Builders of small packaging and assembly machines need to turn belts, screws and indexing tables quickly and stop them accurately. They want a 400 W AC servo motor that bolts to the standard 60 mm servo face and runs from the 200 V drives already in their cabinets. The loads are level or balanced, so nothing has to be held when power is off. The motor works indoors at up to 40 °C, and water may splash its body.

The buyer makes small motors on its own lines and plans 30,000 of this size a year. New tools must pay for themselves within two years, and no operator may adjust a motor's feedback by hand. The works cost should stay below 60 euros, leads included.

| Need | Target or limit |
|---|---|
| Output | 400 W: 1.27 N m at 3000 rpm, continuous |
| Short moves | 3.82 N m peak; 4500 rpm top speed |
| Drive gives | 2.5 A continuous, 7 A peak; 5 V, 300 mA for feedback |
| Feedback | 2500 lines, index, three commutation signals, as RS-422 pairs |
| Plugs | six-way power, sixteen-way feedback |
| Shaft load | 245 N radial, 5 mm from the tip; 74 N axial; 20,000 h |
| Rotor inertia | at most 0.8 × 10⁻⁴ kg m² |
| Cogging | at most 2% of rated torque, peak to peak |
| Mounting face | 60 mm square; spigot 50 h7 × 3; four 5.5 mm holes on 70 mm; M5 screws driven from behind |
| Shaft | 14 h6, tip 30 mm from the face; keyway for a 5 × 5 key, 20 long, open at the tip; M5 × 10 in the end |
| Room | 135 mm behind the face, 62 mm square, lead side free |
| Mass | at most 1.6 kg |
| Winding | at most 130 °C on a 250 × 250 × 6 mm plate |
| Sealing | IP55, except at shaft opening and plugs |
| Lead pull | 60 N |

The designer's answer:

**Fitting 1.27 N m into a 60 mm square**

The power and speed agree: 1.27 N m × 314 rad/s = 399 W. The harder numbers are the inertia limit and the winding temperature.

An outer rotor would give the gap a longer lever, but a bell of only 0.2 kg at a mean radius of 24 mm already has 0.2 × 0.024² = 1.15 × 10⁻⁴ kg m², over the limit. So the rotor runs inside. I make it 35 mm across its magnets in a 36 mm stator bore. Magnets, core and end rings are close to a solid cylinder of 0.41 kg, which gives 0.41 × 0.0175² / 2 = 0.63 × 10⁻⁴ kg m².

The stator has twelve teeth and the rotor eight poles, with one coil on each tooth. Overlapping coils would need about 15 mm at each end of the stack. Mine stand out 6.2 mm, so the change would take a 118.5 mm motor to about 136 mm, past the room allowed.

A one-piece stator would save 1,152 small sheets, but its coils must be wound by a needle through 2 mm slot mouths. A 2 mm lane for the needle costs each coil its two outer layers, 16 of 56 turns. The copper loss then rises from 41 to 57 W, and the winding to about 140 °C. I therefore make every tooth a separate stack, wind it in the open, and hook the twelve into a ring by a rib and a groove in the yoke.

Each stack has 96 sheets of 0.5 mm electrical steel, bonded, 48 mm long. Each coil has 56 turns of 0.5 mm wire and 0.62 ohm; four in series make a phase. I estimate 0.66 N m per ampere. With 0.05 N m for iron and bearing losses, the rated current is 1.32 / 0.66 = 2.0 A, and the hot copper loses 3 × 2.0² × 2.48 × 1.37 = 41 W. Adding 13 W in the iron and 2 W in the bearings makes 56 W. At an assumed 1.1 K/W for the plate, the frame reaches about 100 °C and the winding about 115 °C.

Folded polyester film of 0.19 mm shuts in each side of a coil. Moulded PBT insulators lift the end turns over it and carry the terminal pins. A ring-shaped board joins the 24 pins into three phases in star, so nobody wires coils by hand.

**A rotor meant to cog little**

Twelve teeth and eight poles pull 24 times a turn, every 15°. I put the sixteen magnets in two rows, 7.5° apart, so that their main pulls oppose. This costs 3% of the torque, since the rows are 30 electrical degrees apart and cos 15° is 0.97. One rotor sheet serves both packs: its tab lies 3.75° off a pole, and turning the second pack over makes the offset.

At 4500 rpm a 5.1 g magnet pulls outward with 0.0051 × 0.016 × 471² = 18 N. A wound glass band, 0.15 mm thick, takes that at about 6 MPa and leaves 0.35 mm of running clearance. It laps onto two brass rings, which also take the balancing weights.

**245 N near the shaft's tip**

The load acts 30 mm ahead of the front bearing's middle, and the bearings stand 80.5 mm apart. The front one carries 245 × 110.5 / 80.5 = 336 N and the rear one 91 N. The front bearing also locates the shaft, so it can see 74 N plus 60 N of preload. For a 6202 the equivalent load is 0.56 × 336 + 1.8 × 134 = 429 N. With a 7.65 kN rating that is 5,670 million turns, or 31,000 h at 3000 rpm. A 6002, at 5.6 kN, would give about 12,000 h, which is too little.

The C45 shaft is turned and ground on its seats. Bending is highest at the grinding relief inside the front bearing: at most 245 × 30 mm = 7.4 N m on 14.6 mm, or 24 MPa. Even tripled for the notch, that is far below C45's fatigue limit of about 250 MPa.

Shoulders and two circlips hold the front bearing both ways. The 6001 behind slides in its seat under a wave washer, so that heat can lengthen the housing. Neither seat has a steel sleeve; the cost aim decides that. At 100 °C the aluminium front seat outgrows the ring by about 35 × 10 × 10⁻⁶ × 80 = 0.028 mm, more than its 0.02 mm of interference, so retaining compound holds the ring. An O-ring centres the rear one and keeps it from creeping round.

**Three castings and four long screws**

In iron, the frame and brackets would weigh about 0.69 kg instead of 0.26 kg and take the motor past 1.8 kg. They are die cast in A380. An extruded frame would have cheaper tools, but the raised pad under the power lead would have to be left by milling down the rest of that side. Across 60,000 motors in two years, I choose dies and machine only the fitting faces, bores and holes.

The frame is shrunk over the stator at 200 °C with 0.07 mm of interference. At 120 °C about 0.014 mm remains, and even with the frame's 1.5 mm wall this holds over 30 N m, against 3.82 N m. That is at nominal sizes; the grip at the loosest fit must still be worked out.

Its corners are hollowed to 5.5 mm radius about the mounting screws, whose heads are 8.5 mm. Four M3 screws, 86 mm long, pull both brackets onto the frame. Separate screws at each end would need eight threads in the frame instead of four in the front bracket, with only 1.6 mm between thread and bore.

**Feedback that nobody adjusts**

An optical disc has to be centred, and its commutation track turned to match the magnets, on every motor. I use an angle chip on the axis, 1 mm from a 10 mm disc magnet. It makes the 2500 lines, index and commutation signals, and stores its own correction and zero while the motor is spun. Two line drivers and the chip take about 200 mA. The moulded cover comes off with four screws, so the board can be reached; a new board must be calibrated again.

**Leads and water**

Both leads leave on one side. A ferrule crimped on the power lead sits in a hexagon in its clamp, which takes pull and twist and squeezes a rubber seal. A strap inside the cover stops the encoder lead. O-rings of 1 mm cord seal both registers, squeezed by a fifth. The cover's 1.5 mm gasket is held at 1.2 mm by brass spacers, which also spare the plastic.

**Closing the motor**

The ring of teeth is soldered to its board, varnished and lowered into the hot frame. The power cores are soldered in view from the open rear and shut in by a guard, which also holds the earth tag's nut. Then the front bracket with the rotor goes in, the rear bracket closes it, and the tie screws and earth screw are tightened. Encoder, calibration and cover come last.

**Check against the brief**

- Rated output: to be tested; estimated at 2.0 A, within the drive's 2.5 A.
- Peak torque: to be tested; estimated at 0.66 × 6 − 0.05 = 3.91 N m at 6 A, before saturation. That loss must be worked out; the drive's 7 A leaves 16% for it.
- Top speed: to be tested. A cold motor makes about 193 V at 4500 rpm, which leaves little voltage for torque. How much must be calculated; if too little, the coils need fewer turns.
- Plugs: met, six and sixteen ways. Feedback signals: not shown; the chip and line drivers aren't in the model yet and must be chosen. Their supply: 200 mA estimated, to be tested.
- Shaft load: met for bearing fatigue, 31,000 h against 20,000 h. Grease life near 100 °C is to be worked out and tested, and may call for a high-temperature grease.
- Inertia: met, 0.63 × 10⁻⁴ kg m² against 0.8.
- Cogging: to be tested; estimated at 1.5%.
- Mounting face and shaft: met, with the spigot at 49.99 mm, the shaft at 13.995 mm and the rest as asked; the 14 mm diameter begins at a shoulder 4.5 mm ahead of the face.
- Room: met, 118.5 of 135 mm long and 60.15 of 62 mm wide over the flange's gate mark.
- Mass: met; the pieces add up to about 1.4 kg, which leaves 0.2 kg of the limit for the leads' cable.
- Winding temperature, IP55 and lead pull: to be tested.
- No adjustment by hand: open until that chip is chosen.
- Cost and tool payback: not costed, which must precede release. Die casting, unsleeved seats, machine-wound teeth and the single-chip encoder serve them.

Some weak spots stay open. The frame's shrink stress averages 0.07 / 56 × 71,000 = 89 MPa and is higher at the thin walls, where it must be checked against A380's yield of about 160 MPa. There is no temperature sensor, so the drive must estimate overload; the buyer has yet to confirm that his can. On a bright plate in still air, the winding may reach 126 °C, so I must ask him for the plate's finish. The earth nut's boss clears the rear bearing boss by only 0.36 mm, and needs a tolerance sum.

design.py (build123d, millimetres) builds the pieces and their assembly, and ends with product, the parts list, where each made piece names the folder of its shop programs. Its other words: bodies: what moves as one, the first standing still; joins: how the copies of a body hold; joints: a tree, each at 0 in the pose drawn; flexible: thin and springy; cables: drawn only; order: each copy with the way it comes from, and how far; show: about six seconds of the product at work; stands: false if it is held, hung or bolted down; mounted: what a wall, door or bench holds; in_place: wound, tied or threaded where it sits; yearly: how many are made in a year; spec: the ratings, loads, sizes and flows of such a product; drives: what moves each axis; tools: tool points with their payload. Part 1 of 2:

FILE: design.py
"""AC servo motor, 400 W, 200 V, 3000 rpm, with a 60 mm flange.

The pieces are drawn in the motor's own axes: z runs along the shaft, out of the mounting face, and the leads leave toward +x.
"""

import math
from functools import cache

from build123d import *


# Standard faces of the 60 mm servo flange: spigot 50 h7 x 3, four holes of 5.5 on 70, shaft 14 h6 x 30, keyway for a DIN 6885 key 5 x 5
SIDE = 60
FLANGE_T, FLANGE_R = 6, 4
SPIGOT_D, SPIGOT_H, SPIGOT_CHAMFER = 49.99, 3, 0.5
BOLT_CIRCLE, BOLT_HOLE = 70, 5.5
SHAFT_D, SHAFT_OUT = 14, 30
KEY_W, KEY_DEPTH, KEY_L = 5, 3, 20
SHOULDER_Z = SPIGOT_H + 1.5  # a hub that is drawn home stops here, clear of the spigot
KEY_ANGLE = 155
END_TAP, END_TAP_DEPTH = 5, 10

# The body, from the mounting face back
FRONT_L, FRAME_L, REAR_T, GASKET_FITTED, COVER_L = 10.5, 77.5, 5.6, 1.2, 23.7
FRAME_END = -FRONT_L - FRAME_L
REAR_FACE = FRAME_END - REAR_T
COVER_FACE = REAR_FACE - GASKET_FITTED
HOLLOW_R, HOLLOW_FLARE = 5.5, 3  # the corner hollows that clear the mounting bolts
EDGE_R = 0.7
LEAD_IN, ROOT_R = 0.3, 0.4
CAST_DRAFT, CORE_DRAFT, MOULD_DRAFT = 1.5, 3, 0.75
BOLT_XY = BOLT_CIRCLE / 2 * math.cos(math.radians(45))

# Screws: the tie screws and the cover screws stand in two opposite pinwheels
M3, M3_CLEAR = 3, 3.4
SCREW_ALONG, SCREW_OUT = 16, 26.7
COVER_ALONG, COVER_OUT = 15.5, 26.4
TIE_POINTS = [(SCREW_ALONG, SCREW_OUT), (-SCREW_OUT, SCREW_ALONG), (-SCREW_ALONG, -SCREW_OUT), (SCREW_OUT, -SCREW_ALONG)]
COVER_POINTS = [(-COVER_ALONG, COVER_OUT), (COVER_OUT, COVER_ALONG), (COVER_ALONG, -COVER_OUT), (-COVER_OUT, -COVER_ALONG)]
CAP_D, CAP_H, CAP_KEY, CAP_SOCKET, CAP_EDGE, CAP_POINT = 5.5, 3, 2.5, 1.65, 0.3, 0.35  # the head of ISO 4762 M3
KNURLS, KNURL_DEPTH, KNURL_FROM = 24, 0.07, 0.6
TIE_L, TIE_THREAD, TIE_HOLE = 86, 14, 4
TIE_TAP = (M3, 0.5, 7.2, 8.2)  # blind, in the front bracket: thread, pitch, depth of thread, depth of drill
TIE_NOTCH_R, TIE_NOTCH_DEPTH = 3.2, 3.8
COVER_SCREW_L = 12
WASHER_D, SMALL_WASHER_D, WASHER_T, SPRING_WASHER_T = 7, 6, 0.5, 0.8

# Bearings: bore, outside, width
FRONT_BEARING, REAR_BEARING = (15, 35, 11), (12, 28, 8)
FRONT_BEARING_Z, REAR_BEARING_Z = 0.5, -81.5  # their front faces
SHAFT_CLIP = (14.3, 1.1, 1)  # DIN 471 15 x 1: groove, its width, ring
BORE_CLIP = (37, 1.6, 1.5)  # DIN 472 35 x 1.5
WAVE_H, SHIM_T = 1.4, 0.2
CREEP_GROOVE_D = REAR_BEARING[1] + 1.6  # an O-ring 28 x 1 in the rear seat, squeezed by a fifth, keeps the sliding ring centred and from creeping round
CREEP_RING_Z = REAR_BEARING_Z - REAR_BEARING[2] / 2

# Registers of the two brackets in the frame, each with an O-ring 54 x 1
FRAME_BORE = 56
REGISTER_D, REGISTER_ID, REGISTER_L = FRAME_BORE - 0.03, FRAME_BORE - 5, 3.4
O_RING_ID, O_RING_CORD = FRAME_BORE - 2, 1
O_GROOVE_D, O_GROOVE_W, O_GROOVE_AT = FRAME_BORE - 1.6, 1.5, 0.8

# Front bracket
PARTING_Z = -2
GATE_L, GATE_W, GATE_H = 27, 1.4, 0.15  # what trimming leaves of the gate
SHAFT_OPENING = 26  # lets the shaft's circlip in
FRONT_SEAT_D = FRONT_BEARING[1] - 0.02  # N7; the ring goes into the warmed seat with retaining compound, which holds it once heat has eased the fit
FRONT_BOSS_D, FRONT_FLOOR_Z, RIB_T = 41, -2.5, 2

# Frame
EJECTOR_D, EJECTOR_DEPTH, EJECTOR_INSET, EJECTOR_Y = 5.5, 0.25, 4.6, 14.6
POWER_Z, POWER_HOLE = -80.6, 6.5
PAD_L, PAD_W, PAD_R, PAD_H = 30.5, 14, 3, 1.6  # under the lead clamp, so that its threads end blind
PAD_X = SIDE / 2 + PAD_H
CLAMP_PITCH, CLAMP_TAP = 23, (2.5, 0.45, 3.9, 4.6)
STOP_D, STOP_LAND, STOP_RAMP = FRAME_BORE - 0.8, 0.6, 1  # the shoulder that the stator stops on

# Rear bracket
REAR_BOSS_D, REAR_BOSS_H, REAR_POCKET, SCREW_BOSS_D = 33, 7, 2, 8
REAR_SEAT_D = REAR_BEARING[1] + 0.01  # H6
REAR_SEAT_Z = REAR_BEARING_Z - REAR_BEARING[2] - WAVE_H - SHIM_T
PILOT_D, PILOT_H, REAR_HOLE = 34, 1.5, 17
HOLDER_POINTS = [(0, 22.3), (0, -22.3)]
EARTH_R, EARTH_ANGLE = 21, 225
EARTH_SINK_D, EARTH_SINK = 6.6, 3.3  # the earth screw's head lies under the encoder holder
EARTH_POINT = (EARTH_R * math.cos(math.radians(EARTH_ANGLE)), EARTH_R * math.sin(math.radians(EARTH_ANGLE)))

# Gasket and encoder cover
GASKET_T, GASKET_HOLE = 1.5, 52.4
RIM_T, SCALLOP_R, COVER_EDGE_R, RIDGE_R = 6, 5, 1.8, 0.9
COVER_WALL, RIM_ROOM_D, RIM_POCKET_D = 2, 52.4, 3.4
SPACER_D, SPACER_BORE, SPACER_L, SPACER_HOLE = 4, 3.1, RIM_T + GASKET_FITTED, 4.15
ENCODER_LEAD_Z, ENCODER_LEAD_D, BUSH_HOLE = -109.7, 6.5, 8.5
BUSH_D, BUSH_OUT, BUSH_FLANGE = 11, 5.5, 1.5
BUSH_BORE, BUSH_NECK = 6.2, 8.7  # lead and hole squeeze the neck by a fifth

# Power lead outlet
POWER_LEAD_D, CORE_D, CORES_HOLE = 7.5, 1.7, 4.6
CLAMP_HUB_D, CLAMP_H, CLAMP_EAR_D, CLAMP_EAR_H, CLAMP_SPACER_BORE = 14.6, 8, 7.4, 2.8, 2.7
SEAL_D, SEAL_BORE, SEAL_H, SEAL_SQUEEZE, SEAL_POCKET_D = 10.4, 7.1, 5.8, 0.8, 11.6
SEAL_FLOOR, SEAL_NOSE = 1, 3.5
FERRULE_AF, FERRULE_FLANGE, FERRULE_D, FERRULE_L, FERRULE_BITE = 9.6, 1.2, 8.4, 5.2, 0.25  # crimped on the jacket, it takes pull and twist into the clamp
FERRULE_AT = SEAL_H - SEAL_SQUEEZE
SLEEVE_D, SLEEVE_STRAIGHTS, SLEEVE_BENDS, SLEEVE_BEND_R = 9.2, (2.5, 8), (12, -31), 3 * POWER_LEAD_D
LABEL_L, LABEL_W, LABEL_R, LABEL_T, LABEL_Z = 44, 30, 2, 0.1, -42

# Stator: 12 teeth, each a bonded stack with a coil of 56 turns; u runs out along a tooth, v across it
# Four coils of 0.62 ohm make a phase. 1.27 N m takes just under 2 A, and at 3000 rpm costs 41 W in the hot copper, 13 in the iron and 2 in the bearings:
# on the 250 x 250 x 6 rating plate at 40 C the frame comes to about 100 C and the winding to 115 C, within class B (130 C).
TEETH, SHEETS, SHEET_T = 12, 96, 0.5
STACK_L, STACK_MIDDLE = SHEETS * SHEET_T, -46.2
STACK_REAR = STACK_MIDDLE - STACK_L / 2
STOP_Z = STACK_REAR - 0.2  # clear by the radius in the shoulder's corner
STATOR_OD, STATOR_BORE = FRAME_BORE + 0.07, 36  # the frame is shrunk on at 200 C, and still grips at 120 C
TOOTH_W, TIP_W, TIP_U, TIP_SLOPE, YOKE_U, SLOT_R = 4.6, 7.4, 19, 25, 25, 0.4
JOINT_AT, JOINT_R, JOINT_OUT, JOINT_PLAY = 26.95, 0.45, 0.3, 0.02  # the rib stands out past its middle, so that it hooks into its neighbour's groove
PEG_U, PEG_D, PEG_L = 25.8, 1.5, 1.4
# The liner shuts each side of a coil in: 2.5 of creepage to the iron over its cuffs and through its lap, and two films between phases
LINER_T, LINER_CUFF, LINER_LAP, LINER_PLAY = 0.19, 2.3, 2.4, 0.04
FLAP_L, FLAP_CUFF = 6.4, 5  # the straight end of its long flap runs on between the end turns of two phases
SADDLE_R, SADDLE_WALL = 1, 1.1
SADDLE_H = LINER_CUFF + SADDLE_R
WIRE_D, WIRE_OVER, LAYERS = 0.5, 0.544, (10, 10, 10, 10, 10, 6)  # bare, most over the enamel, and turns a layer; there is room for two more
COIL_BUILD = round(WIRE_OVER * (1 + (len(LAYERS) - 1) * math.sin(math.radians(60))), 2)
COIL_OUT = YOKE_U - LINER_T
COIL_IN = round(COIL_OUT - (LAYERS[0] + 0.5) * WIRE_OVER, 2)
CHEEK_T, CHEEK_W, CHEEK_H = 1, 4.2, 5.8
POST_W, POST_R, POST_H, REST_W, REST_H = 10.4, 27.4, 5.6, 1.3, 7
PIN_U, PIN_V, PIN_D, PIN_L, PIN_DEPTH, PIN_SEAT = 26.05, 2.2, 0.8, 6, 2.8, 0.79
RING_BOARD_OD, RING_BOARD_ID, RING_BOARD_T, PIN_HOLE = 54.8, 38, 1.2, 1
RING_BOARD_Z = STACK_REAR - REST_H
LEAD_PAD_R, LEAD_PAD_ANGLES = 25.4, (72, 102, 132)  # U, V and W, each beside the first coil of its phase; in this order the shaft turns anticlockwise, seen from the load
LEAD_POST_D, LEAD_POST_H = 2, 3.2
FILM_D, FILM_T, FILM_L, FILM_FRONT = FRAME_BORE - 0.04, 0.25, 12.2, -72.2  # the liner between the frame and what is live behind the stack
FILM_WRAP, FILM_HOLE_AT = 358, 164  # degrees; its seam lies between two teeth

# Lead guard: shuts the power cores in over the connection board, away from shaft and bracket, and holds the earth tag's nut
GUARD_Z = RING_BOARD_Z - RING_BOARD_T
GUARD_OD, GUARD_ID, GUARD_T, GUARD_ROOM, GUARD_SPIGOT = 55.2, 35.4, 1.2, 4.7, 1
GUARD_LEG_D, GUARD_LEG_R, GUARD_LEG_ANGLES, GUARD_PEG_D = 2.4, 25.4, (45, 165, 285), 1.4  # the last leg has the peg that clocks it
GUARD_WINDOW_W, GUARD_WINDOW = 3, (163, 185)  # for the earth core
NUT_AF, NUT_H, NUT_PLAY, NUT_WALL = 5.5, 2.4, 0.4, 1
NUT_POCKET_DEPTH = 3  # leaves room for the earth screw's tip
TAG_T, TAG_EYE, TAG_TURN = 0.3, 10.5, -105

# Rotor: 8 poles in two rows
POLES, SKEW, ROTOR_SHEET_COUNT = 8, 7.5, 100
CORE_L = ROTOR_SHEET_COUNT * SHEET_T  # each of its two packs is gauged to half a sheet
CORE_FRONT, CORE_REAR = STACK_MIDDLE + CORE_L / 2, STACK_MIDDLE - CORE_L / 2
ROTOR_CORE_D, ROTOR_D, CORE_SEAT_D = 29.6, 35, 16
MAGNET_L, MAGNET_ARC, MAGNET_EDGE, BOND = 24.6, 41.4, 1.8, 0.03  # a magnet still lies within the shortest pack
LOCATOR_W, LOCATOR_H = 0.8, 0.5
TAB_W, TAB_H = 3.9, 1.2
BAND_T, BAND_LAP = 0.15, 2.5  # it laps onto both balance rings
BALANCE_D, BALANCE_T, BALANCE_HOLE, BALANCE_CIRCLE = ROTOR_D, 3, 3, 26

# Shaft behind the flange
COLLAR_D, STUB_D = 19, 7.97
COLLAR_END = CORE_FRONT + BALANCE_T
CORE_SEAT_END = CORE_REAR - BALANCE_T - 2.5  # the rear ring keeps its whole seat on a long core
REAR_JOURNAL_END, STUB_END = -90.5, -99.2
CORE_SLOT_W, CORE_SLOT_DEPTH = 4, 1.5
RELIEF_W, RELIEF_DEPTH = 1.1, 0.2
FLAT_L, FLAT_DEPTH, CENTRE_D = 4.5, 0.6, 3.5  # the flat takes the encoder hub's set screw

# Encoder: an angle chip on the axis reads one magnet, and gives 2500 lines, a one-count index and U, V, W from it
SINE_MAGNET_D, SINE_MAGNET_T, CHIP_H, CHIP_GAP = 10, 2.5, 1.2, 1
HUB_D, HUB_BORE, HUB_SOCKET, HUB_POCKET, HUB_POCKET_DEPTH = 15, 8, 7.5, SINE_MAGNET_D + 0.05, 2
HUB_SCREW_AT, HUB_SCREW_L = 2, 4  # from the shaft's end
HOLDER_D, HOLDER_BASE, HOLDER_HOLE, SHROUD_T, SHROUD_H, EAR_W, EAR_REACH = 45, 2, 3.2, 1.4, 9.5, 12, 25.8
BOARD_POSTS = [(20 * math.cos(math.radians(a)), 20 * math.sin(math.radians(a))) for a in (60, 180, 300)]
BOARD_POST_D, BOARD_SCREW_D, BOARD_SCREW_L, BOARD_PILOT = 5, 2.2, 9.5, 1.8
BOARD_Z, BOARD_T, BOARD_D, BOARD_FLAT, BOARD_HOLE = -106, 1.6, 46, 20, 2.4
BOARD_NOTCH_R, BOARD_NOTCH_Y = 5.7, 24.7
MAGNET_FACE = BOARD_Z + CHIP_H + CHIP_GAP
SOCKET_X, SOCKET_WAYS, SOCKET_PITCH = 13, 15, 1.25  # JST GH, side entry
SOCKET_SIZE = (4.05, (SOCKET_WAYS - 1) * SOCKET_PITCH + 4.5, 4.25)

ON_BASE, UNDER_TOP = (Align.CENTER, Align.CENTER, Align.MIN), (Align.CENTER, Align.CENTER, Align.MAX)


def rearward(z):
    """The plane at z that faces the motor's rear."""
    return Plane(origin=(0, 0, z), x_dir=(1, 0, 0), z_dir=(0, 0, -1))


def polar(radius, angle):
    return radius * math.cos(math.radians(angle)), radius * math.sin(math.radians(angle))


def hollow(x, y, radius, flare=0):
    """A round hollow about (x, y) that opens toward +x and +y."""
    with BuildSketch() as sketch:
        with BuildLine():
            arc = CenterArc((x, y), radius, 180 + flare, 90 - 2 * flare)
            up, out = arc @ 0 + Vector(*polar(SIDE / 3, 90 + flare)), arc @ 1 + Vector(*polar(SIDE / 3, -flare))
            Polyline(arc @ 0, up, (out.X, up.Y), out, arc @ 1)
        make_face()
    return sketch.sketch


def body_outline(inset=0, edge=EDGE_R):
    """The section that frame, brackets, gasket and cover rim share."""
    with BuildSketch() as sketch:
        Rectangle(SIDE - 2 * inset, SIDE - 2 * inset)
        with PolarLocations(0, 4):
            add(hollow(BOLT_XY, BOLT_XY, HOLLOW_R + inset, HOLLOW_FLARE), mode=Mode.SUBTRACT)
        if edge:
            fillet([v for v in sketch.vertices() if max(abs(v.X), abs(v.Y)) > SIDE / 2 - inset - 0.01], edge)
    return sketch.sketch


def hood_outline(inset=0):
    """The cover behind its rim: the body's section with a scallop on each side of each corner."""
    with BuildSketch() as sketch:
        add(body_outline(inset, edge=0))
        with PolarLocations(0, 4):
            add(hollow(SCREW_ALONG, SCREW_OUT, SCALLOP_R + inset), mode=Mode.SUBTRACT)
            add(hollow(SCREW_OUT, SCREW_ALONG, SCALLOP_R + inset), mode=Mode.SUBTRACT)
    return sketch.sketch


def section(points):
    """A half section of (diameter, z) points, to revolve about z."""
    with BuildSketch(Plane.XZ) as sketch:
        with BuildLine():
            Polyline(*[(d / 2, z) for d, z in points], close=True)
        make_face()
    return sketch.sketch


def blind_thread(thread, pitch, tapped, drilled):
    """A tapped hole from z = 0 down, with the rest of its tap drill and the drill's point."""
    core = thread - pitch
    with BuildPart() as hole:
        revolve(section([(0, 0), (thread, 0), (thread, -tapped), (core, -tapped), (core, -drilled), (0, -drilled - 0.3 * core)]), Axis.Z)
    return hole.part


def register_section(face, way):
    """The ring that centres a bracket in the frame, with its O-ring groove; it stands on z = face and points along way."""
    steps = [(REGISTER_ID - 4, 0), (REGISTER_D, 0), (REGISTER_D, O_GROOVE_AT), (O_GROOVE_D, O_GROOVE_AT), (O_GROOVE_D, O_GROOVE_AT + O_GROOVE_W),
             (REGISTER_D, O_GROOVE_AT + O_GROOVE_W), (REGISTER_D, REGISTER_L - LEAD_IN), (REGISTER_D - 2 * LEAD_IN, REGISTER_L), (REGISTER_ID - 4, REGISTER_L)]
    return section([(d, face + way * h) for d, h in steps])


# ---- Housing

CLIP_GROOVE_Z = FRONT_BEARING_Z - FRONT_BEARING[2]
FRONT_BOSS_Z = -FRONT_L - REGISTER_L


@cache
def front_bracket_body(stock=0):
    """Flange and neck, drafted both ways from the parting line; stock lies on the two faces that are turned."""
    with BuildPart() as body:
        with BuildSketch(Plane.XY.offset(PARTING_Z)):
            RectangleRounded(SIDE, SIDE, FLANGE_R)
        extrude(amount=stock - PARTING_Z, taper=CAST_DRAFT)
        with BuildSketch(rearward(PARTING_Z)):
            RectangleRounded(SIDE, SIDE, FLANGE_R)
        extrude(amount=FLANGE_T + PARTING_Z, taper=CAST_DRAFT)
        extrude(rearward(PARTING_Z) * body_outline(), amount=FRONT_L + PARTING_Z + stock, taper=CAST_DRAFT)
        with Locations((-SIDE / 2, 0, PARTING_Z)):
            Box(2 * GATE_H, GATE_L, GATE_W)
    return body.part


@cache
def front_pockets():
    """Four cored pockets round the bearing boss, with a rib toward each corner."""
    depth = FRONT_FLOOR_Z - FRONT_BOSS_Z
    with BuildPart() as pockets:
        with BuildSketch(Plane.XY.offset(FRONT_BOSS_Z - 1)) as mouths:
            Circle(REGISTER_ID / 2)
            Circle(FRONT_BOSS_D / 2, mode=Mode.SUBTRACT)
            for angle in (45, -45):
                Rectangle(SIDE, RIB_T, rotation=angle, mode=Mode.SUBTRACT)
            fillet(mouths.vertices(), 1.6)
        extrude(amount=depth + 1, taper=CORE_DRAFT)
        fillet(pockets.edges().group_by(Axis.Z)[-1], 0.8)
    return pockets.part


def make_front_bracket():
    """Origin: the middle of the mounting face."""
    seat = FRONT_SEAT_D
    with BuildPart() as bracket:
        add(front_bracket_body())
        revolve(section([(0, 0), (SPIGOT_D, 0), (SPIGOT_D, SPIGOT_H - SPIGOT_CHAMFER), (SPIGOT_D - 2 * SPIGOT_CHAMFER, SPIGOT_H), (0, SPIGOT_H)]), Axis.Z)
        revolve(register_section(-FRONT_L, -1), Axis.Z)
        with Locations((0, 0, -FRONT_L - REGISTER_L / 2)):
            Cylinder(REGISTER_ID / 2, REGISTER_L)
        add(front_pockets(), mode=Mode.SUBTRACT)
        bore = [(0, SPIGOT_H), (SHAFT_OPENING + 2 * LEAD_IN, SPIGOT_H), (SHAFT_OPENING, SPIGOT_H - LEAD_IN), (SHAFT_OPENING, FRONT_BEARING_Z), (seat, FRONT_BEARING_Z),
                (seat, CLIP_GROOVE_Z), (BORE_CLIP[0], CLIP_GROOVE_Z), (BORE_CLIP[0], CLIP_GROOVE_Z - BORE_CLIP[1]), (seat, CLIP_GROOVE_Z - BORE_CLIP[1]),
                (seat, FRONT_BOSS_Z + LEAD_IN), (seat + 2 * LEAD_IN, FRONT_BOSS_Z), (0, FRONT_BOSS_Z)]
        revolve(section(bore), Axis.Z, mode=Mode.SUBTRACT)  # bearing seat and circlip groove
        with Locations(rearward(-FLANGE_T)):
            with PolarLocations(BOLT_CIRCLE / 2, 4, 45):
                CounterSinkHole(BOLT_HOLE / 2, BOLT_HOLE / 2 + LEAD_IN, FLANGE_T, 90)
        with Locations(*[Pos(x, y, -FRONT_L) * Rot(180, 0, 0) for x, y in TIE_POINTS]):
            add(blind_thread(*TIE_TAP), mode=Mode.SUBTRACT)
    return bracket.part


@cache
def frame_body(stock=0):
    """The outside, with the ejectors' marks on the face opposite the leads; stock lies on both ends."""
    with BuildPart() as body:
        extrude(Pos(0, 0, -stock) * body_outline(), amount=FRAME_L + 2 * stock)
        with BuildSketch(Plane.YZ.offset(-SIDE / 2)):
            with Locations((0, FRAME_L / 2)):
                with GridLocations(2 * EJECTOR_Y, FRAME_L - 2 * EJECTOR_INSET, 2, 2):
                    Circle(EJECTOR_D / 2)
        extrude(amount=EJECTOR_DEPTH, taper=10, mode=Mode.SUBTRACT)
        with BuildSketch(Plane.YZ.offset(SIDE / 2)):
            with Locations((0, POWER_Z - FRAME_END)):
                RectangleRounded(PAD_L, PAD_W, PAD_R)
        extrude(amount=PAD_H, taper=CORE_DRAFT)
    return body.part


def frame_bore():
    """The bore from the front end to the rear, as (diameter, z): a lead-in at each end, and the stator's shoulder."""
    mouth, stop = FRAME_BORE + 2 * LEAD_IN, STOP_Z - FRAME_END
    return [(mouth, FRAME_L), (FRAME_BORE, FRAME_L - 0.5), (FRAME_BORE, stop), (STOP_D, stop), (STOP_D, stop - STOP_LAND),
            (FRAME_BORE, stop - STOP_LAND - STOP_RAMP), (FRAME_BORE, 0.5), (mouth, 0)]


def make_frame():
    """Origin: the middle of the rear end."""
    with BuildPart() as frame:
        add(frame_body())
        revolve(section([(0, FRAME_L), *frame_bore(), (0, 0)]), Axis.Z, mode=Mode.SUBTRACT)
        with Locations(*TIE_POINTS):
            Cylinder(TIE_HOLE / 2, FRAME_L, align=ON_BASE, mode=Mode.SUBTRACT)
        with Locations(Plane.YZ.offset(PAD_X) * Pos(0, POWER_Z - FRAME_END)):  # the power lead's hole and the clamp's threads
            Hole(POWER_HOLE / 2, SIDE / 4)
            with GridLocations(CLAMP_PITCH, 0, 2, 1):
                add(blind_thread(*CLAMP_TAP), mode=Mode.SUBTRACT)
    return frame.part


@cache
def rear_bracket_body(stock=0):
    """The rim, with a notch for each tie screw's head; stock lies on both faces."""
    with BuildPart() as body:
        extrude(rearward(stock) * body_outline(), amount=REAR_T + 2 * stock, taper=CAST_DRAFT)
        with BuildSketch(Plane.XY.offset(-REAR_T - 1)):
            with PolarLocations(0, 4):
                add(hollow(SCREW_ALONG, SCREW_OUT, TIE_NOTCH_R + 0.15))
        extrude(amount=TIE_NOTCH_DEPTH + 1, taper=2, mode=Mode.SUBTRACT)
    return body.part


@cache
def rear_pockets():
    """Cored pockets between bearing boss and register, which leave three screw bosses standing."""
    with BuildPart() as pockets:
        with BuildSketch(rearward(REAR_BOSS_H + 1)):
            Circle(REGISTER_ID / 2 + 0.2)
        extrude(amount=REAR_BOSS_H + 1 + REAR_POCKET, taper=CORE_DRAFT)
        with BuildSketch(Plane.XY.offset(-REAR_POCKET)):
            Circle(REAR_BOSS_D / 2 + 0.5)
        extrude(amount=REAR_BOSS_H + 1 + REAR_POCKET, taper=CORE_DRAFT, mode=Mode.SUBTRACT)
        with BuildSketch(Plane.XY.offset(-REAR_POCKET)):
            with Locations(*[Rot(0, 0, math.degrees(math.atan2(y, x))) * Pos(EARTH_R, 0) for x, y in (*HOLDER_POINTS, EARTH_POINT)]):
                Rectangle(2 * SCREW_BOSS_D, SCREW_BOSS_D)
        extrude(amount=REAR_POCKET, taper=2 * CORE_DRAFT, mode=Mode.SUBTRACT)
        fillet(pockets.edges().group_by(Axis.Z)[0], 0.8)
    return pockets.part


def make_rear_bracket():
    """Origin: the middle of the face that meets the frame."""
    seat, floor, back = REAR_SEAT_D, REAR_SEAT_Z - FRAME_END, -REAR_T - PILOT_H
    with BuildPart() as bracket:
        add(rear_bracket_body())
        revolve(register_section(0, 1), Axis.Z)
        Cylinder(REGISTER_ID / 2 - 1, REAR_BOSS_H, align=ON_BASE)
        add(rear_pockets(), mode=Mode.SUBTRACT)
        revolve(section([(0, -REAR_T), (PILOT_D, -REAR_T), (PILOT_D, back + LEAD_IN), (PILOT_D - 2 * LEAD_IN, back), (0, back)]), Axis.Z)  # centres the encoder holder
        bore = [(0, REAR_BOSS_H), (seat + 2 * LEAD_IN, REAR_BOSS_H), (seat, REAR_BOSS_H - LEAD_IN), (seat, floor), (REAR_HOLE, floor), (REAR_HOLE, back), (0, back)]
        revolve(section(bore), Axis.Z, mode=Mode.SUBTRACT)  # the bearing slides in its seat
        with Locations((0, 0, CREEP_RING_Z - FRAME_END)):
            Cylinder(CREEP_GROOVE_D / 2, O_GROOVE_W, mode=Mode.SUBTRACT)
        with BuildSketch():
            with Locations(*TIE_POINTS, EARTH_POINT):
                Circle(M3_CLEAR / 2)
            with Locations(*COVER_POINTS, *HOLDER_POINTS):
                Circle(M3 / 2)
        extrude(amount=-REAR_T, mode=Mode.SUBTRACT)
        with Locations((*EARTH_POINT, -REAR_T)):
            Cylinder(EARTH_SINK_D / 2, EARTH_SINK, align=ON_BASE, mode=Mode.SUBTRACT)
    return bracket.part


def make_gasket():
    """Drawn at its free thickness; the cover squeezes it by a fifth, until the screws stop on the spacers."""
    with BuildPart() as gasket:
        with BuildSketch():
            add(body_outline(inset=0.1))
            Circle(GASKET_HOLE / 2, mode=Mode.SUBTRACT)
            with Locations(*COVER_POINTS):
                Circle(SPACER_D / 2, mode=Mode.SUBTRACT)
        extrude(amount=GASKET_T)
    return gasket.part


def make_cover_spacer():
    """Takes a cover screw's force past the plastic and the gasket."""
    with BuildPart() as spacer:
        Cylinder(SPACER_D / 2, SPACER_L, align=ON_BASE)
        Cylinder(SPACER_BORE / 2, SPACER_L, align=ON_BASE, mode=Mode.SUBTRACT)
    return spacer.part


@cache
def cover_skin():
    with BuildPart() as hood:
        extrude(rearward(0) * hood_outline(), amount=COVER_L, taper=MOULD_DRAFT)
        fillet(hood.edges().group_by(Axis.Z)[0], COVER_EDGE_R)
        corners = [v for v in hood_outline().vertices() if max(abs(v.X), abs(v.Y)) > SIDE / 2 - 0.01]
        fillet([e for e in hood.edges() if e.length > COVER_L / 2 and abs(e.center().Z + COVER_L / 2) < 2 and any(e.distance_to(v) < 0.01 for v in corners)], EDGE_R)
        with BuildSketch(rearward(0)) as ridges:
            add(hood_outline())
            fillet([v for v in ridges.vertices() if min(abs(v.X), abs(v.Y)) > SCREW_ALONG + 1], RIDGE_R)
        extrude(amount=COVER_L + 0.5, taper=MOULD_DRAFT, mode=Mode.INTERSECT)
    with BuildPart() as skin:
        add(hood.part)
        extrude(rearward(0) * body_outline(), amount=RIM_T, taper=MOULD_DRAFT)
    return skin.part


@cache
def cover_room():
    """The inside of the cover, and the pockets that keep its rim from being a lump."""
    with BuildPart() as room:
        with BuildSketch(rearward(0)) as inside:
            Rectangle(SIDE - 2 * COVER_WALL, SIDE - 2 * COVER_WALL)
            with PolarLocations(0, 4):
                add(hollow(SCREW_ALONG, SCREW_OUT, SCALLOP_R + COVER_WALL), mode=Mode.SUBTRACT)
                add(hollow(SCREW_OUT, SCREW_ALONG, SCALLOP_R + COVER_WALL), mode=Mode.SUBTRACT)
            fillet([v for v in inside.vertices() if max(abs(v.X), abs(v.Y)) > SIDE / 2 - COVER_WALL - 0.01 or abs(abs(v.X) - abs(v.Y)) < 0.01], 1.2)
        extrude(amount=COVER_L - COVER_WALL, taper=MOULD_DRAFT)
        fillet(room.edges().group_by(Axis.Z)[0], 0.6)
        with BuildSketch(rearward(0)):
            Circle(RIM_ROOM_D / 2)
            with Locations(*[(x, -y) for x, y in TIE_POINTS]):
                Circle(RIM_POCKET_D / 2)
        extrude(amount=RIM_T - COVER_WALL, taper=2 * MOULD_DRAFT)
    return room.part


def make_encoder_cover():
    """Origin: the middle of the sealing face."""
    with BuildPart() as cover:
        add(cover_skin())
        add(cover_room(), mode=Mode.SUBTRACT)
        with Locations(*COVER_POINTS):
            Cone(SPACER_HOLE / 2, SPACER_HOLE / 2 + 0.06, RIM_T, align=UNDER_TOP, mode=Mode.SUBTRACT)
        with BuildSketch(Plane.YZ):
            with Locations((0, ENCODER_LEAD_Z - COVER_FACE)):
                Circle(BUSH_HOLE / 2)
        extrude(amount=SIDE, mode=Mode.SUBTRACT)  # the encoder lead's way out
    return cover.part


# ---- Lead outlets; each stands on the wall that it seals, with z along its lead

def clamp_hollows():
    """The seal's pocket, the hexagon and the mouth for the ferrule, and the spacers' holes."""
    with BuildPart() as hollows:
        Cone(SEAL_POCKET_D / 2 + 0.08, SEAL_POCKET_D / 2, FERRULE_AT, align=ON_BASE)
        with BuildSketch(Plane.XY.offset(FERRULE_AT)):
            RegularPolygon(FERRULE_AF / 2 + 0.1, 6, major_radius=False)
        extrude(amount=FERRULE_FLANGE, taper=1)
        Cone(FERRULE_D / 2 + 0.2, FERRULE_D / 2 + 0.08, CLAMP_H, align=ON_BASE)
        with GridLocations(CLAMP_PITCH, 0, 2, 1):
            Cone(SPACER_HOLE / 2 + 0.03, SPACER_HOLE / 2 - 0.03, CLAMP_EAR_H, align=ON_BASE)
    return hollows.part


def make_lead_clamp():
    """Holds the lead's ferrule under its roof, and with it presses the lead seal on the frame."""
    with BuildPart() as clamp:
        with BuildSketch() as foot:
            Circle(CLAMP_HUB_D / 2)
            SlotCenterToCenter(CLAMP_PITCH, CLAMP_EAR_D)
            fillet([v for v in foot.vertices() if 0 < abs(v.X) < CLAMP_HUB_D / 2 and abs(v.Y) > 1], 1.5)
        extrude(amount=CLAMP_EAR_H)
        draft(clamp.faces().filter_by(Plane.XY, reverse=True), Plane.XY, 1)
        revolve(section([(0, CLAMP_EAR_H), (CLAMP_HUB_D - 0.3, CLAMP_EAR_H), (CLAMP_HUB_D - 0.4, CLAMP_H - 1.4), (CLAMP_HUB_D - 3, CLAMP_H), (0, CLAMP_H)]), Axis.Z)
        add(clamp_hollows(), mode=Mode.SUBTRACT)
    return clamp.part


def make_clamp_spacer():
    """Takes a clamp screw's force past the plastic."""
    with BuildPart() as spacer:
        Cylinder(SPACER_D / 2, CLAMP_EAR_H, align=ON_BASE)
        Cylinder(CLAMP_SPACER_BORE / 2, CLAMP_EAR_H, align=ON_BASE, mode=Mode.SUBTRACT)
    return spacer.part


def make_lead_seal():
    """Drawn at its free sizes. The jacket ends on its floor, and its nose lines the frame's hole for the cores."""
    with BuildPart() as seal:
        revolve(section([(CORES_HOLE, -SEAL_NOSE), (POWER_HOLE, -SEAL_NOSE), (POWER_HOLE, 0), (SEAL_D, 0), (SEAL_D, SEAL_H), (SEAL_BORE + 2 * LEAD_IN, SEAL_H),
                         (SEAL_BORE, SEAL_H - LEAD_IN), (SEAL_BORE, SEAL_FLOOR), (CORES_HOLE, SEAL_FLOOR)]), Axis.Z)
    return seal.part


def make_encoder_bush():
    """Buttons into the cover's wall and relieves the encoder lead of sharp bends."""
    inside = -COVER_WALL + 0.1
    with BuildPart() as bush:
        revolve(section([(BUSH_BORE, inside - BUSH_FLANGE), (BUSH_HOLE + 0.6, inside - BUSH_FLANGE), (BUSH_D, inside - 0.5), (BUSH_D, inside), (BUSH_NECK, inside), (BUSH_NECK, 0),
                         (BUSH_D, 0), (BUSH_D - 1, BUSH_OUT), (BUSH_BORE, BUSH_OUT)]), Axis.Z)
    return bush.part


def make_rating_label():
    with BuildPart() as label:
        with BuildSketch():
            RectangleRounded(LABEL_W, LABEL_L, LABEL_R)
        extrude(amount=LABEL_T)
    return label.part


# ---- Stator; its pieces are drawn about the motor's axis, for the tooth on +x

HALF_PITCH = math.radians(180 / TEETH)


def slot_side(u, inset):
    """The v of the line that lies inset from the slot's middle."""
    return u * math.tan(HALF_PITCH) - inset / math.cos(HALF_PITCH)


def liner_corners(inset=0.0):
    """The liner's way round a coil's side, inset from its outer face: short flap, yoke, flank, tip, and the long flap that shuts over the short one."""
    fall, under, over = math.tan(math.radians(TIP_SLOPE)), LINER_PLAY + LINER_T + 0.01 + inset, LINER_PLAY + inset
    back, flank, tip = YOKE_U - inset, TOOTH_W / 2 + inset, TIP_U + inset / math.cos(math.radians(TIP_SLOPE))
    mouth = (tip + (TOOTH_W / 2 - slot_side(0, over)) * fall) / (1 + math.tan(HALF_PITCH) * fall)
    start, end = (u + inset * math.sin(HALF_PITCH) for u in (YOKE_U - LINER_LAP, YOKE_U - 0.1))
    return [(start, slot_side(start, under)), (back, slot_side(back, under)), (back, flank), (tip - inset * fall, flank),
            (mouth, slot_side(mouth, over)), (end, slot_side(end, over))]


@cache
def liner_section():
    outer, inner = liner_corners(), liner_corners(LINER_T)
    with BuildSketch() as film:
        with BuildLine():
            FilletPolyline(*outer, radius=SLOT_R)
            FilletPolyline(*inner, radius=SLOT_R - LINER_T)
            for end in (0, -1):
                Line(outer[end], inner[end])
        make_face()
    return film.sketch


@cache
def stator_sheet_outline():
    half = 180 / TEETH
    tip = TIP_U - (TIP_W - TOOTH_W) / 2 * math.tan(math.radians(TIP_SLOPE))
    with BuildSketch() as sheet:
        with BuildLine():
            Polyline(*[(u, side * v) for side in (1, -1) for u, v in
                       [(STATOR_BORE / 2 - 1, TIP_W / 2), (tip, TIP_W / 2), (TIP_U, TOOTH_W / 2), (YOKE_U, TOOTH_W / 2),
                        (YOKE_U, YOKE_U * math.tan(math.radians(half))), (SIDE / 2, SIDE / 2 * math.tan(math.radians(half)))][::side]], close=True)
        make_face()
        fillet([v for v in sheet.vertices() if abs(abs(v.Y) - TOOTH_W / 2) < 0.01], SLOT_R)
        Circle(STATOR_OD / 2, mode=Mode.INTERSECT)
        Circle(STATOR_BORE / 2, mode=Mode.SUBTRACT)
        with Locations(Rot(0, 0, half) * Pos(JOINT_AT, JOINT_OUT)):
            Circle(JOINT_R)
        with Locations(Rot(0, 0, -half) * Pos(JOINT_AT, JOINT_OUT)):
            Circle(JOINT_R + JOINT_PLAY, mode=Mode.SUBTRACT)
    return sheet.sketch


def make_stator_lamination():
    with BuildPart() as lamination:
        with BuildSketch():
            add(stator_sheet_outline())
            with Locations((PEG_U, 0)):
                Circle(PEG_D / 2, mode=Mode.SUBTRACT)  # the die's pilot; the insulators' pegs stand in it
        extrude(amount=SHEET_T)
    return lamination.part


def make_slot_liner():
    """Creased polyester film, drawn shut: its flaps are held open while the coil is wound. The liner of the tooth's other side is the same, turned over."""
    with BuildPart() as liner:
        extrude(liner_section(), amount=STACK_L / 2 + LINER_CUFF, both=True)
        with BuildSketch():
            with Locations(Pos(*liner_corners()[-1]) * Rot(0, 0, 180 / TEETH)):
                Rectangle(FLAP_L, LINER_T, align=(Align.MAX, Align.MAX))
        extrude(amount=STACK_L / 2 + FLAP_CUFF, both=True)
    return liner.part


def saddle_core():
    """The pocket that keeps the saddle's walls even."""
    with BuildPart() as pocket:
        with BuildSketch():
            with Locations(((COIL_IN + YOKE_U) / 2, 0)):
                RectangleRounded(YOKE_U - COIL_IN - SADDLE_WALL, TOOTH_W - 2 * SADDLE_WALL, 0.6)
        extrude(amount=SADDLE_H - SADDLE_WALL, taper=2)
        fillet(pocket.edges().group_by(Axis.Z)[-1], 0.3)
    return pocket.part


def make_tooth_insulator():
    """Stands on an end of the stack, between the liners' cuffs: a saddle that lifts the turns over them, a cheek, and a post for the pins and the board."""
    with BuildPart() as insulator:
        with BuildSketch() as post:
            with Locations((YOKE_U, 0)):
                Rectangle(SIDE, POST_W, align=(Align.MIN, Align.CENTER))
            Circle(POST_R, mode=Mode.INTERSECT)
            fillet(post.vertices().filter_by(lambda v: abs(v.Y) > 1), 0.5)
        extrude(amount=POST_H)
        draft(insulator.faces().filter_by(Plane.XY, reverse=True), Plane.XY, 0.6)
        with BuildSketch(Plane.YZ.offset(COIL_IN - CHEEK_T / 2)) as saddle:
            Rectangle(TOOTH_W, SADDLE_H, align=(Align.CENTER, Align.MIN))
            fillet(saddle.vertices().group_by(Axis.Y)[-1], SADDLE_R)
        extrude(amount=YOKE_U - COIL_IN + CHEEK_T)
        with BuildSketch():
            with Locations((COIL_IN - CHEEK_T / 2, 0)):
                RectangleRounded(CHEEK_T, CHEEK_W, 0.3)
        extrude(amount=CHEEK_H, taper=0.6)
        add(saddle_core(), mode=Mode.SUBTRACT)
        with Locations(((YOKE_U + POST_R) / 2, 0, POST_H)):
            Cone(REST_W / 2, REST_W / 2 - 0.05, REST_H - POST_H, align=ON_BASE)
        fillet([e for e in insulator.edges().filter_by(GeomType.CIRCLE).filter_by_position(Axis.Z, POST_H - 0.01, POST_H + 0.01) if e.is_closed], ROOT_R)
        with Locations((PIN_U, PIN_V, POST_H), (PIN_U, -PIN_V, POST_H)):
            Cylinder(PIN_SEAT / 2, PIN_DEPTH, align=UNDER_TOP, mode=Mode.SUBTRACT)
        with Locations((PEG_U, 0)):
            Cylinder(PEG_D / 2 - 0.06, PEG_L, align=UNDER_TOP)
        chamfer(insulator.edges().group_by(Axis.Z)[0], 0.2)
    return insulator.part


def make_coil():
    """56 turns in six layers, the last one short of the slot's narrow end, with both ends wrapped round their pins at +z; the turns are drawn as one solid"""
    wide, length = TOOTH_W + 2 * LINER_T, STACK_L + 2 * SADDLE_H
    full = (wide / 2 + COIL_BUILD - slot_side(0, LINER_PLAY + LINER_T)) / math.tan(HALF_PITCH)  # the u from which the slot has room for all layers
    with BuildPart() as coil:
        with BuildSketch(Plane.YZ.offset(full)) as widest:
            RectangleRounded(wide + 2 * COIL_BUILD, length + 2 * COIL_BUILD, SADDLE_R + COIL_BUILD)
        extrude(amount=COIL_OUT - full)
        extrude(-widest.sketch.face(), amount=full - COIL_IN, taper=180 / TEETH)
        with BuildSketch(Plane.YZ.offset(COIL_IN)):
            RectangleRounded(wide, length, SADDLE_R)
        extrude(amount=COIL_OUT - COIL_IN, mode=Mode.SUBTRACT)
        fillet(coil.edges().group_by(Axis.X)[0] + coil.edges().group_by(Axis.X)[-1], WIRE_OVER / 2)
        with Locations(*[(PIN_U, side * PIN_V, STACK_L / 2 + POST_H + WIRE_D / 2) for side in (1, -1)]):
            Cylinder(PIN_D / 2 + WIRE_D, WIRE_D)
            Box(2.2, WIRE_D, WIRE_D, align=(Align.MAX, Align.CENTER, Align.CENTER))
            Cylinder(PIN_D / 2 + 0.015, WIRE_D, mode=Mode.SUBTRACT)
    return coil.part


def make_coil_pin():
    """The ribs of its knurl bite into the insulator."""
    with BuildPart() as pin:
        Cylinder(PIN_D / 2, PIN_L, align=ON_BASE)
        chamfer(pin.edges().filter_by(GeomType.CIRCLE), 0.15)
        with BuildSketch(Plane.XY.offset(PIN_DEPTH / 4)):
            with PolarLocations(PIN_D / 2 - 0.06, 4):
                Rectangle(0.14, 0.14, rotation=45)
        extrude(amount=PIN_DEPTH / 2)
    return pin.part


GUARD_LEGS, GUARD_PEG_HOLE = [polar(GUARD_LEG_R, -angle) for angle in GUARD_LEG_ANGLES], GUARD_PEG_D + 0.1
NUT_TURN = 45  # from the tag; a flat of the nut then faces the motor's axis


def make_connection_board():
    """Joins the 24 pins into three phases in star. Its top faces the motor's rear."""
    with BuildPart() as board:
        with BuildSketch():
            Circle(RING_BOARD_OD / 2)
            Circle(RING_BOARD_ID / 2, mode=Mode.SUBTRACT)
            with PolarLocations(PIN_U, TEETH):
                with GridLocations(0, 2 * PIN_V, 1, 2):
                    Circle(PIN_HOLE / 2, mode=Mode.SUBTRACT)
            with Locations(*[polar(LEAD_PAD_R, -angle) for angle in LEAD_PAD_ANGLES]):
                Circle(PIN_HOLE / 2, mode=Mode.SUBTRACT)
            with Locations(GUARD_LEGS[-1]):
                Circle(GUARD_PEG_HOLE / 2, mode=Mode.SUBTRACT)
        extrude(amount=RING_BOARD_T)
    return board.part


def make_lead_guard():
    """Origin: on the connection board's top, with z toward the motor's rear. The earth tag's nut floats in the hexagon, so that its screw draws the tag against the bracket."""
    roof, tag = GUARD_ROOM + GUARD_T, GUARD_Z - FRAME_END - TAG_T
    with BuildPart() as guard:
        revolve(section([(GUARD_ID + 0.2, -GUARD_SPIGOT), (RING_BOARD_ID - 0.2 - 2 * LEAD_IN, -GUARD_SPIGOT), (RING_BOARD_ID - 0.2, LEAD_IN - GUARD_SPIGOT),
                         (RING_BOARD_ID, GUARD_ROOM), (GUARD_OD, GUARD_ROOM), (GUARD_OD - 0.1, roof), (GUARD_ID + 0.1, roof), (GUARD_ID, GUARD_ROOM)]), Axis.Z)
        with Locations(*GUARD_LEGS):
            Cone(GUARD_LEG_D / 2 - 0.1, GUARD_LEG_D / 2, GUARD_ROOM, align=ON_BASE)
        fillet([wire.edge() for wire in guard.faces().filter_by(Plane.XY).filter_by_position(Axis.Z, GUARD_ROOM - 0.1, GUARD_ROOM + 0.1)[0].inner_wires()], ROOT_R)
        with Locations(GUARD_LEGS[-1]):
            Cone(GUARD_PEG_D / 2 - 0.1, GUARD_PEG_D / 2, GUARD_SPIGOT, align=UNDER_TOP)
        nut = Plane(origin=(*polar(EARTH_R, -EARTH_ANGLE), GUARD_ROOM), x_dir=(*polar(1, -EARTH_ANGLE - TAG_TURN), 0), z_dir=(0, 0, 1))
        with BuildSketch(nut) as boss:
            RegularPolygon(NUT_AF / 2 + 0.1 + NUT_WALL, 6, major_radius=False, rotation=NUT_TURN)
            fillet(boss.vertices(), NUT_WALL)
        extrude(amount=tag - NUT_PLAY - GUARD_ROOM, taper=1)
        with BuildSketch(nut.offset(tag - NUT_PLAY - GUARD_ROOM)):
            RegularPolygon(NUT_AF / 2 + 0.1, 6, major_radius=False, rotation=NUT_TURN)
        extrude(amount=-NUT_POCKET_DEPTH, mode=Mode.SUBTRACT)
        with BuildSketch(Plane.XY.offset(GUARD_ROOM)):
            SlotArc(Edge.make_circle(EARTH_R + 0.5, start_angle=-GUARD_WINDOW[1], end_angle=-GUARD_WINDOW[0]), GUARD_WINDOW_W)
        extrude(amount=GUARD_T, mode=Mode.SUBTRACT)
    return guard.part


def make_bore_liner():
    """A turn of polyester film that springs out against the frame's bore, from z = 0 rearward."""
    with BuildPart() as liner:
        revolve(section([(FILM_D, 0), (FILM_D, -FILM_L), (FILM_D - 2 * FILM_T, -FILM_L), (FILM_D - 2 * FILM_T, 0)]), Axis.Z, FILM_WRAP)
        with BuildSketch(Plane(origin=(0, 0, POWER_Z - FILM_FRONT), z_dir=(*polar(1, FILM_HOLE_AT), 0))):
            Circle(CORES_HOLE / 2)
        extrude(amount=FILM_D, mode=Mode.SUBTRACT)
    return liner.part


# ---- Rotor

FRONT_JOURNAL_D, REAR_JOURNAL_D = FRONT_BEARING[0] + 0.006, REAR_BEARING[0] + 0.006  # k5
OUTPUT_D, PRESS_SEAT_D = SHAFT_D - 0.005, CORE_SEAT_D + 0.03

def shaft_steps():
    """The shaft's outline from the tip to the encoder end, as (diameter, z), without its grooves."""
    return [(OUTPUT_D - 1, SHAFT_OUT), (OUTPUT_D, SHAFT_OUT - 0.5), (OUTPUT_D, SHOULDER_Z), (FRONT_JOURNAL_D, SHOULDER_Z), (FRONT_JOURNAL_D, CLIP_GROOVE_Z),
            (COLLAR_D, CLIP_GROOVE_Z), (COLLAR_D, COLLAR_END), (PRESS_SEAT_D, COLLAR_END), (PRESS_SEAT_D, CORE_SEAT_END + 1), (FRONT_BEARING[0], CORE_SEAT_END), (FRONT_BEARING[0], REAR_BEARING_Z),
            (REAR_JOURNAL_D, REAR_BEARING_Z), (REAR_JOURNAL_D, REAR_JOURNAL_END + 0.5), (REAR_JOURNAL_D - 1, REAR_JOURNAL_END),
            (STUB_D, REAR_JOURNAL_END), (STUB_D, STUB_END + LEAD_IN), (STUB_D - 2 * LEAD_IN, STUB_END)]


# Grooves as (floor diameter, front flank, rear flank): the circlip's, and a relief for the grinding wheel at each seat's shoulder
SHAFT_GROOVES = [(SHAFT_D - 2 * RELIEF_DEPTH, SHOULDER_Z + RELIEF_W, SHOULDER_Z),
                 (SHAFT_CLIP[0], FRONT_BEARING_Z + SHAFT_CLIP[1], FRONT_BEARING_Z),
                 (FRONT_BEARING[0] - 2 * RELIEF_DEPTH, CLIP_GROOVE_Z + RELIEF_W, CLIP_GROOVE_Z),
                 (CORE_SEAT_D - 2 * RELIEF_DEPTH, COLLAR_END, COLLAR_END - RELIEF_W),
                 (REAR_BEARING[0] - 2 * RELIEF_DEPTH, REAR_BEARING_Z, REAR_BEARING_Z - RELIEF_W)]
END_HOLE = (END_TAP, 0.8, END_TAP_DEPTH, END_TAP_DEPTH + 2.5)  # thread, pitch, depth of thread, depth of drill
CORE_SLOT_END = CORE_FRONT + 0.5


def make_shaft():
    """Origin: where its axis crosses the mounting face. Both slots and the flat look toward +x."""
    with BuildPart() as shaft:
        revolve(section([(0, SHAFT_OUT), *shaft_steps(), (0, STUB_END)]), Axis.Z)
        for floor, front, rear in SHAFT_GROOVES:
            revolve(section([(floor, front), (2 * COLLAR_D, front), (2 * COLLAR_D, rear), (floor, rear)]), Axis.Z, mode=Mode.SUBTRACT)
        thread, pitch, tapped, drilled = END_HOLE
        hole = [(0, 0), (thread + 1, 0), (thread, 0.87), (thread, tapped), (thread - pitch, tapped), (thread - pitch, drilled), (0, drilled + 0.3 * (thread - pitch))]
        revolve(section([(d, SHAFT_OUT - depth) for d, depth in hole]), Axis.Z, mode=Mode.SUBTRACT)
        revolve(section([(0, STUB_END), (CENTRE_D, STUB_END), (0, STUB_END + 0.87 * CENTRE_D)]), Axis.Z, mode=Mode.SUBTRACT)
        with Locations((STUB_D / 2 - FLAT_DEPTH, 0, STUB_END)):
            Box(STUB_D, STUB_D, FLAT_L, align=(Align.MIN, Align.CENTER, Align.MIN), mode=Mode.SUBTRACT)
        with BuildSketch(Plane.YZ.offset(SHAFT_D / 2 - KEY_DEPTH)):
            with Locations((0, SHAFT_OUT)):
                SlotCenterToCenter(2 * KEY_L, KEY_W, rotation=90)
        extrude(amount=SHAFT_D, mode=Mode.SUBTRACT)
        with BuildSketch(Plane.YZ.offset(CORE_SEAT_D / 2 - CORE_SLOT_DEPTH)):  # takes the rotor sheets' tabs
            with Locations((0, (CORE_SLOT_END + REAR_BEARING_Z) / 2)):
                SlotCenterToCenter(CORE_SLOT_END - REAR_BEARING_Z, CORE_SLOT_W, rotation=90)
        extrude(amount=SHAFT_D, mode=Mode.SUBTRACT)
    return shaft.part


@cache
def rotor_sheet_outline():
    """The ribs that space the magnets put a pole half the skew off the tab, so a pack that is turned over stands one skew apart."""
    with BuildSketch() as sheet:
        Circle(ROTOR_CORE_D / 2)
        with PolarLocations(ROTOR_CORE_D / 2, POLES, SKEW / 2 + 180 / POLES):
            RectangleRounded(2 * LOCATOR_H, LOCATOR_W, 0.25)
    return sheet.sketch


@cache
def rotor_sheet_bore():
    with BuildSketch() as bore:
        Circle(CORE_SEAT_D / 2 + 0.035)
        with Locations((CORE_SEAT_D / 2, 0)):
            RectangleRounded(2 * TAB_H, TAB_W, 0.3, mode=Mode.SUBTRACT)
    return bore.sketch


def make_rotor_lamination():
    with BuildPart() as lamination:
        with BuildSketch():
            add(rotor_sheet_outline())
            add(rotor_sheet_bore(), mode=Mode.SUBTRACT)
        extrude(amount=SHEET_T)
    return lamination.part


def make_magnet():
    """A crowned arc for the pole on +x."""
    base, half = ROTOR_CORE_D / 2 + BOND, MAGNET_ARC / 2
    with BuildPart() as magnet:
        with BuildSketch():
            with BuildLine():
                ThreePointArc(polar(base, -half), (base, 0), polar(base, half))
                ThreePointArc(polar(base + MAGNET_EDGE, -half), (ROTOR_D / 2, 0), polar(base + MAGNET_EDGE, half))
                for angle in (half, -half):
                    Line(polar(base, angle), polar(base + MAGNET_EDGE, angle))
            make_face()
        extrude(amount=MAGNET_L)
    return magnet.part


def make_balance_ring():
    """Holds the core's end; its holes take the balancing weights."""
    with BuildPart() as ring:
        Cylinder(BALANCE_D / 2, BALANCE_T, align=ON_BASE)
        Cylinder(CORE_SEAT_D / 2, BALANCE_T, align=ON_BASE, mode=Mode.SUBTRACT)
        chamfer(ring.edges().filter_by(GeomType.CIRCLE), LEAD_IN)
        with PolarLocations(BALANCE_CIRCLE / 2, POLES):
            Cylinder(BALANCE_HOLE / 2, BALANCE_T, align=ON_BASE, mode=Mode.SUBTRACT)
    return ring.part


# ---- Encoder; z points to the motor's rear

HUB_WEB = STUB_END - MAGNET_FACE - SINE_MAGNET_T  # keeps the magnet away from the steel shaft
HUB_TOP = HUB_WEB + HUB_POCKET_DEPTH


def make_encoder_hub():
    """Origin: the floor that stops on the shaft's end. The set screw, on +x, bears on the shaft's flat."""
    with BuildPart() as hub:
        with Locations((0, 0, -HUB_SOCKET)):
            Cylinder(HUB_D / 2, HUB_SOCKET + HUB_TOP, align=ON_BASE)
        Cylinder(HUB_BORE / 2, HUB_SOCKET, align=UNDER_TOP, mode=Mode.SUBTRACT)
        with Locations((0, 0, HUB_WEB)):
            Cylinder(HUB_POCKET / 2, HUB_POCKET_DEPTH, align=ON_BASE, mode=Mode.SUBTRACT)
        chamfer(hub.edges().group_by(Axis.Z)[0] + hub.edges().group_by(Axis.Z)[-1], LEAD_IN)
        with BuildSketch(Plane.YZ):
            with Locations((0, -HUB_SCREW_AT)):
                Circle(M3 / 2)
        extrude(amount=HUB_D, mode=Mode.SUBTRACT)
    return hub.part


def make_encoder_holder():
    """A ring on the rear bracket's pilot, with a shroud round the magnet and three posts for the board."""
    bore, high = PILOT_D + 0.15, REAR_FACE - BOARD_Z
    with BuildPart() as holder:
        with BuildSketch() as base:
            Circle(HOLDER_D / 2)
            Rectangle(EAR_W, SIDE)
            Circle(EAR_REACH, mode=Mode.INTERSECT)
            fillet([v for v in base.vertices() if abs(abs(v.X) - EAR_W / 2) < 0.01], 1)
            with Locations(*BOARD_POSTS):
                Circle(BOARD_POST_D / 2 + 0.8)
        extrude(amount=HOLDER_BASE, taper=1)
        with Locations((0, 0, HOLDER_BASE)):
            Cone(bore / 2 + SHROUD_T + 0.2, bore / 2 + SHROUD_T, SHROUD_H - HOLDER_BASE, align=ON_BASE)
            with Locations(*BOARD_POSTS):
                Cone(BOARD_POST_D / 2 + 0.15, BOARD_POST_D / 2, high - HOLDER_BASE, align=ON_BASE)
        fillet(holder.faces().filter_by(Plane.XY).filter_by_position(Axis.Z, HOLDER_BASE - 0.1, HOLDER_BASE + 0.1)[0].inner_wires()[0].edges(), ROOT_R)
        Cone(bore / 2, bore / 2 + 0.1, SHROUD_H, align=ON_BASE, mode=Mode.SUBTRACT)
        with Locations(*[(x, y, high) for x, y in BOARD_POSTS]):
            Cone(BOARD_PILOT / 2 - 0.1, BOARD_PILOT / 2 + 0.02, high - 1.4, align=UNDER_TOP, mode=Mode.SUBTRACT)
        with BuildSketch():
            with Locations(*HOLDER_POINTS):
                Circle(HOLDER_HOLE / 2)
        extrude(amount=HOLDER_BASE, mode=Mode.SUBTRACT)
    return holder.part


def make_encoder_board():
    """The angle chip lies in the middle of its underside. The notches let a driver reach the holder's screws."""
    with BuildPart() as board:
        with BuildSketch():
            Circle(BOARD_D / 2)
            with Locations((BOARD_FLAT, 0)):
                Rectangle(BOARD_D, BOARD_D, align=(Align.MIN, Align.CENTER), mode=Mode.SUBTRACT)
            with Locations((0, BOARD_NOTCH_Y), (0, -BOARD_NOTCH_Y)):
                Circle(BOARD_NOTCH_R, mode=Mode.SUBTRACT)
            with Locations(*BOARD_POSTS):
                Circle(BOARD_HOLE / 2, mode=Mode.SUBTRACT)
        extrude(amount=BOARD_T)
    return board.part


# ---- Bought parts

def make_ring(outside, inside, high):
    """Washers, shims and the magnet band."""
    with BuildPart() as ring:
        Cylinder(outside / 2, high, align=ON_BASE)
        Cylinder(inside / 2, high, align=ON_BASE, mode=Mode.SUBTRACT)
    return ring.part


def make_bearing_ring(size, outer):
    """The inner ring with its race, or the outer one with its seals and its balls, which are drawn as one ring"""
    bore, outside, width = size
    land, rim = bore + 0.32 * (outside - bore), outside - 0.25 * (outside - bore)
    with BuildPart() as ring:
        if outer:
            revolve(section([(land + 0.2, 0.4), (rim, 0.4), (rim, 0), (outside - 0.6, 0), (outside, 0.3), (outside, width - 0.3), (outside - 0.6, width), (rim, width), (rim, width - 0.4), (land + 0.2, width - 0.4)]), Axis.Z)
        else:
            revolve(section([(bore + 0.6, 0), (land, 0), (land, width), (bore + 0.6, width), (bore, width - 0.3), (bore, 0.3)]), Axis.Z)
        with Locations((0, 0, width / 2)):
            Torus((bore + outside) / 4, 0.14 * (outside - bore) + (0 if outer else 0.03), mode=Mode.ADD if outer else Mode.SUBTRACT)
    return ring.part


def make_cap_screw(length):
    """ISO 4762, M3, with a knurled head."""
    with BuildPart() as screw:
        revolve(section([(0, -length), (M3 - 2 * CAP_POINT, -length), (M3, CAP_POINT - length), (M3, 0), (CAP_D, 0), (CAP_D, CAP_H - CAP_EDGE), (CAP_D - 2 * CAP_EDGE, CAP_H), (0, CAP_H)]), Axis.Z)
        with BuildSketch(Plane.XY.offset(CAP_H)):
            RegularPolygon(CAP_KEY / 2, 6, major_radius=False)
        extrude(amount=-CAP_SOCKET, mode=Mode.SUBTRACT)
        with BuildSketch(Plane.XY.offset(KNURL_FROM)):
            with PolarLocations(CAP_D / 2 - KNURL_DEPTH, KNURLS):
                Polygon((0, 0), (KNURL_DEPTH, -0.32), (KNURL_DEPTH, 0.32), align=None)
        extrude(amount=CAP_H, mode=Mode.SUBTRACT)
    return screw.part


def make_tie_screw():
    """Longer than the standard's M3 screws, so it is headed for this motor."""
    with BuildPart() as screw:
        add(make_cap_screw(TIE_L))
        fillet([e for e in screw.edges().filter_by(GeomType.CIRCLE).filter_by_position(Axis.Z, 0, 0) if e.radius < CAP_D / 2 - 0.1], 0.2)
    return screw.part


def make_pan_screw(d, length, head, high, point=CAP_POINT):
    """ISO 7045, or with a long point a tapping screw."""
    with BuildPart() as screw:
        Cylinder(head / 2, high, align=ON_BASE)
        fillet(screw.edges().group_by(Axis.Z)[-1], 0.55 * high)
        revolve(section([(0, -length), (max(d - 2 * point, 0.4), -length), (d, point - length), (d, 0), (0, 0)]), Axis.Z)
        with BuildSketch(Plane.XY.offset(high)):
            Rectangle(0.5 * head, 0.12 * head)
            Rectangle(0.12 * head, 0.5 * head)
        extrude(amount=-0.55 * high, mode=Mode.SUBTRACT)
    return screw.part


def make_spring_washer():
    """DIN 127 B, M3, pressed flat."""
    with BuildPart() as washer:
        add(make_ring(6.2, 3.1, SPRING_WASHER_T))
        with Locations(Location((3.1, 0, SPRING_WASHER_T / 2), (30, 0, 0))):
            Box(4, 0.25, 4 * SPRING_WASHER_T, mode=Mode.SUBTRACT)
    return washer.part


def make_o_ring(inside):
    with BuildPart() as ring:
        Torus((inside + O_RING_CORD) / 2, O_RING_CORD / 2)
    return ring.part


def make_set_screw(key=1.5, socket=2, point=0.5):
    """ISO 4026, M3."""
    with BuildPart() as screw:
        Cylinder(M3 / 2, HUB_SCREW_L, align=UNDER_TOP)
        chamfer(screw.edges().group_by(Axis.Z)[0], point)
        with BuildSketch():
            RegularPolygon(key / 2, 6, major_radius=False)
        extrude(amount=-socket, mode=Mode.SUBTRACT)
    return screw.part


def make_sine_magnet():
    with BuildPart() as magnet:
        Cylinder(SINE_MAGNET_D / 2, SINE_MAGNET_T, align=ON_BASE)
        chamfer(magnet.edges().filter_by(GeomType.CIRCLE), 0.2)
    return magnet.part
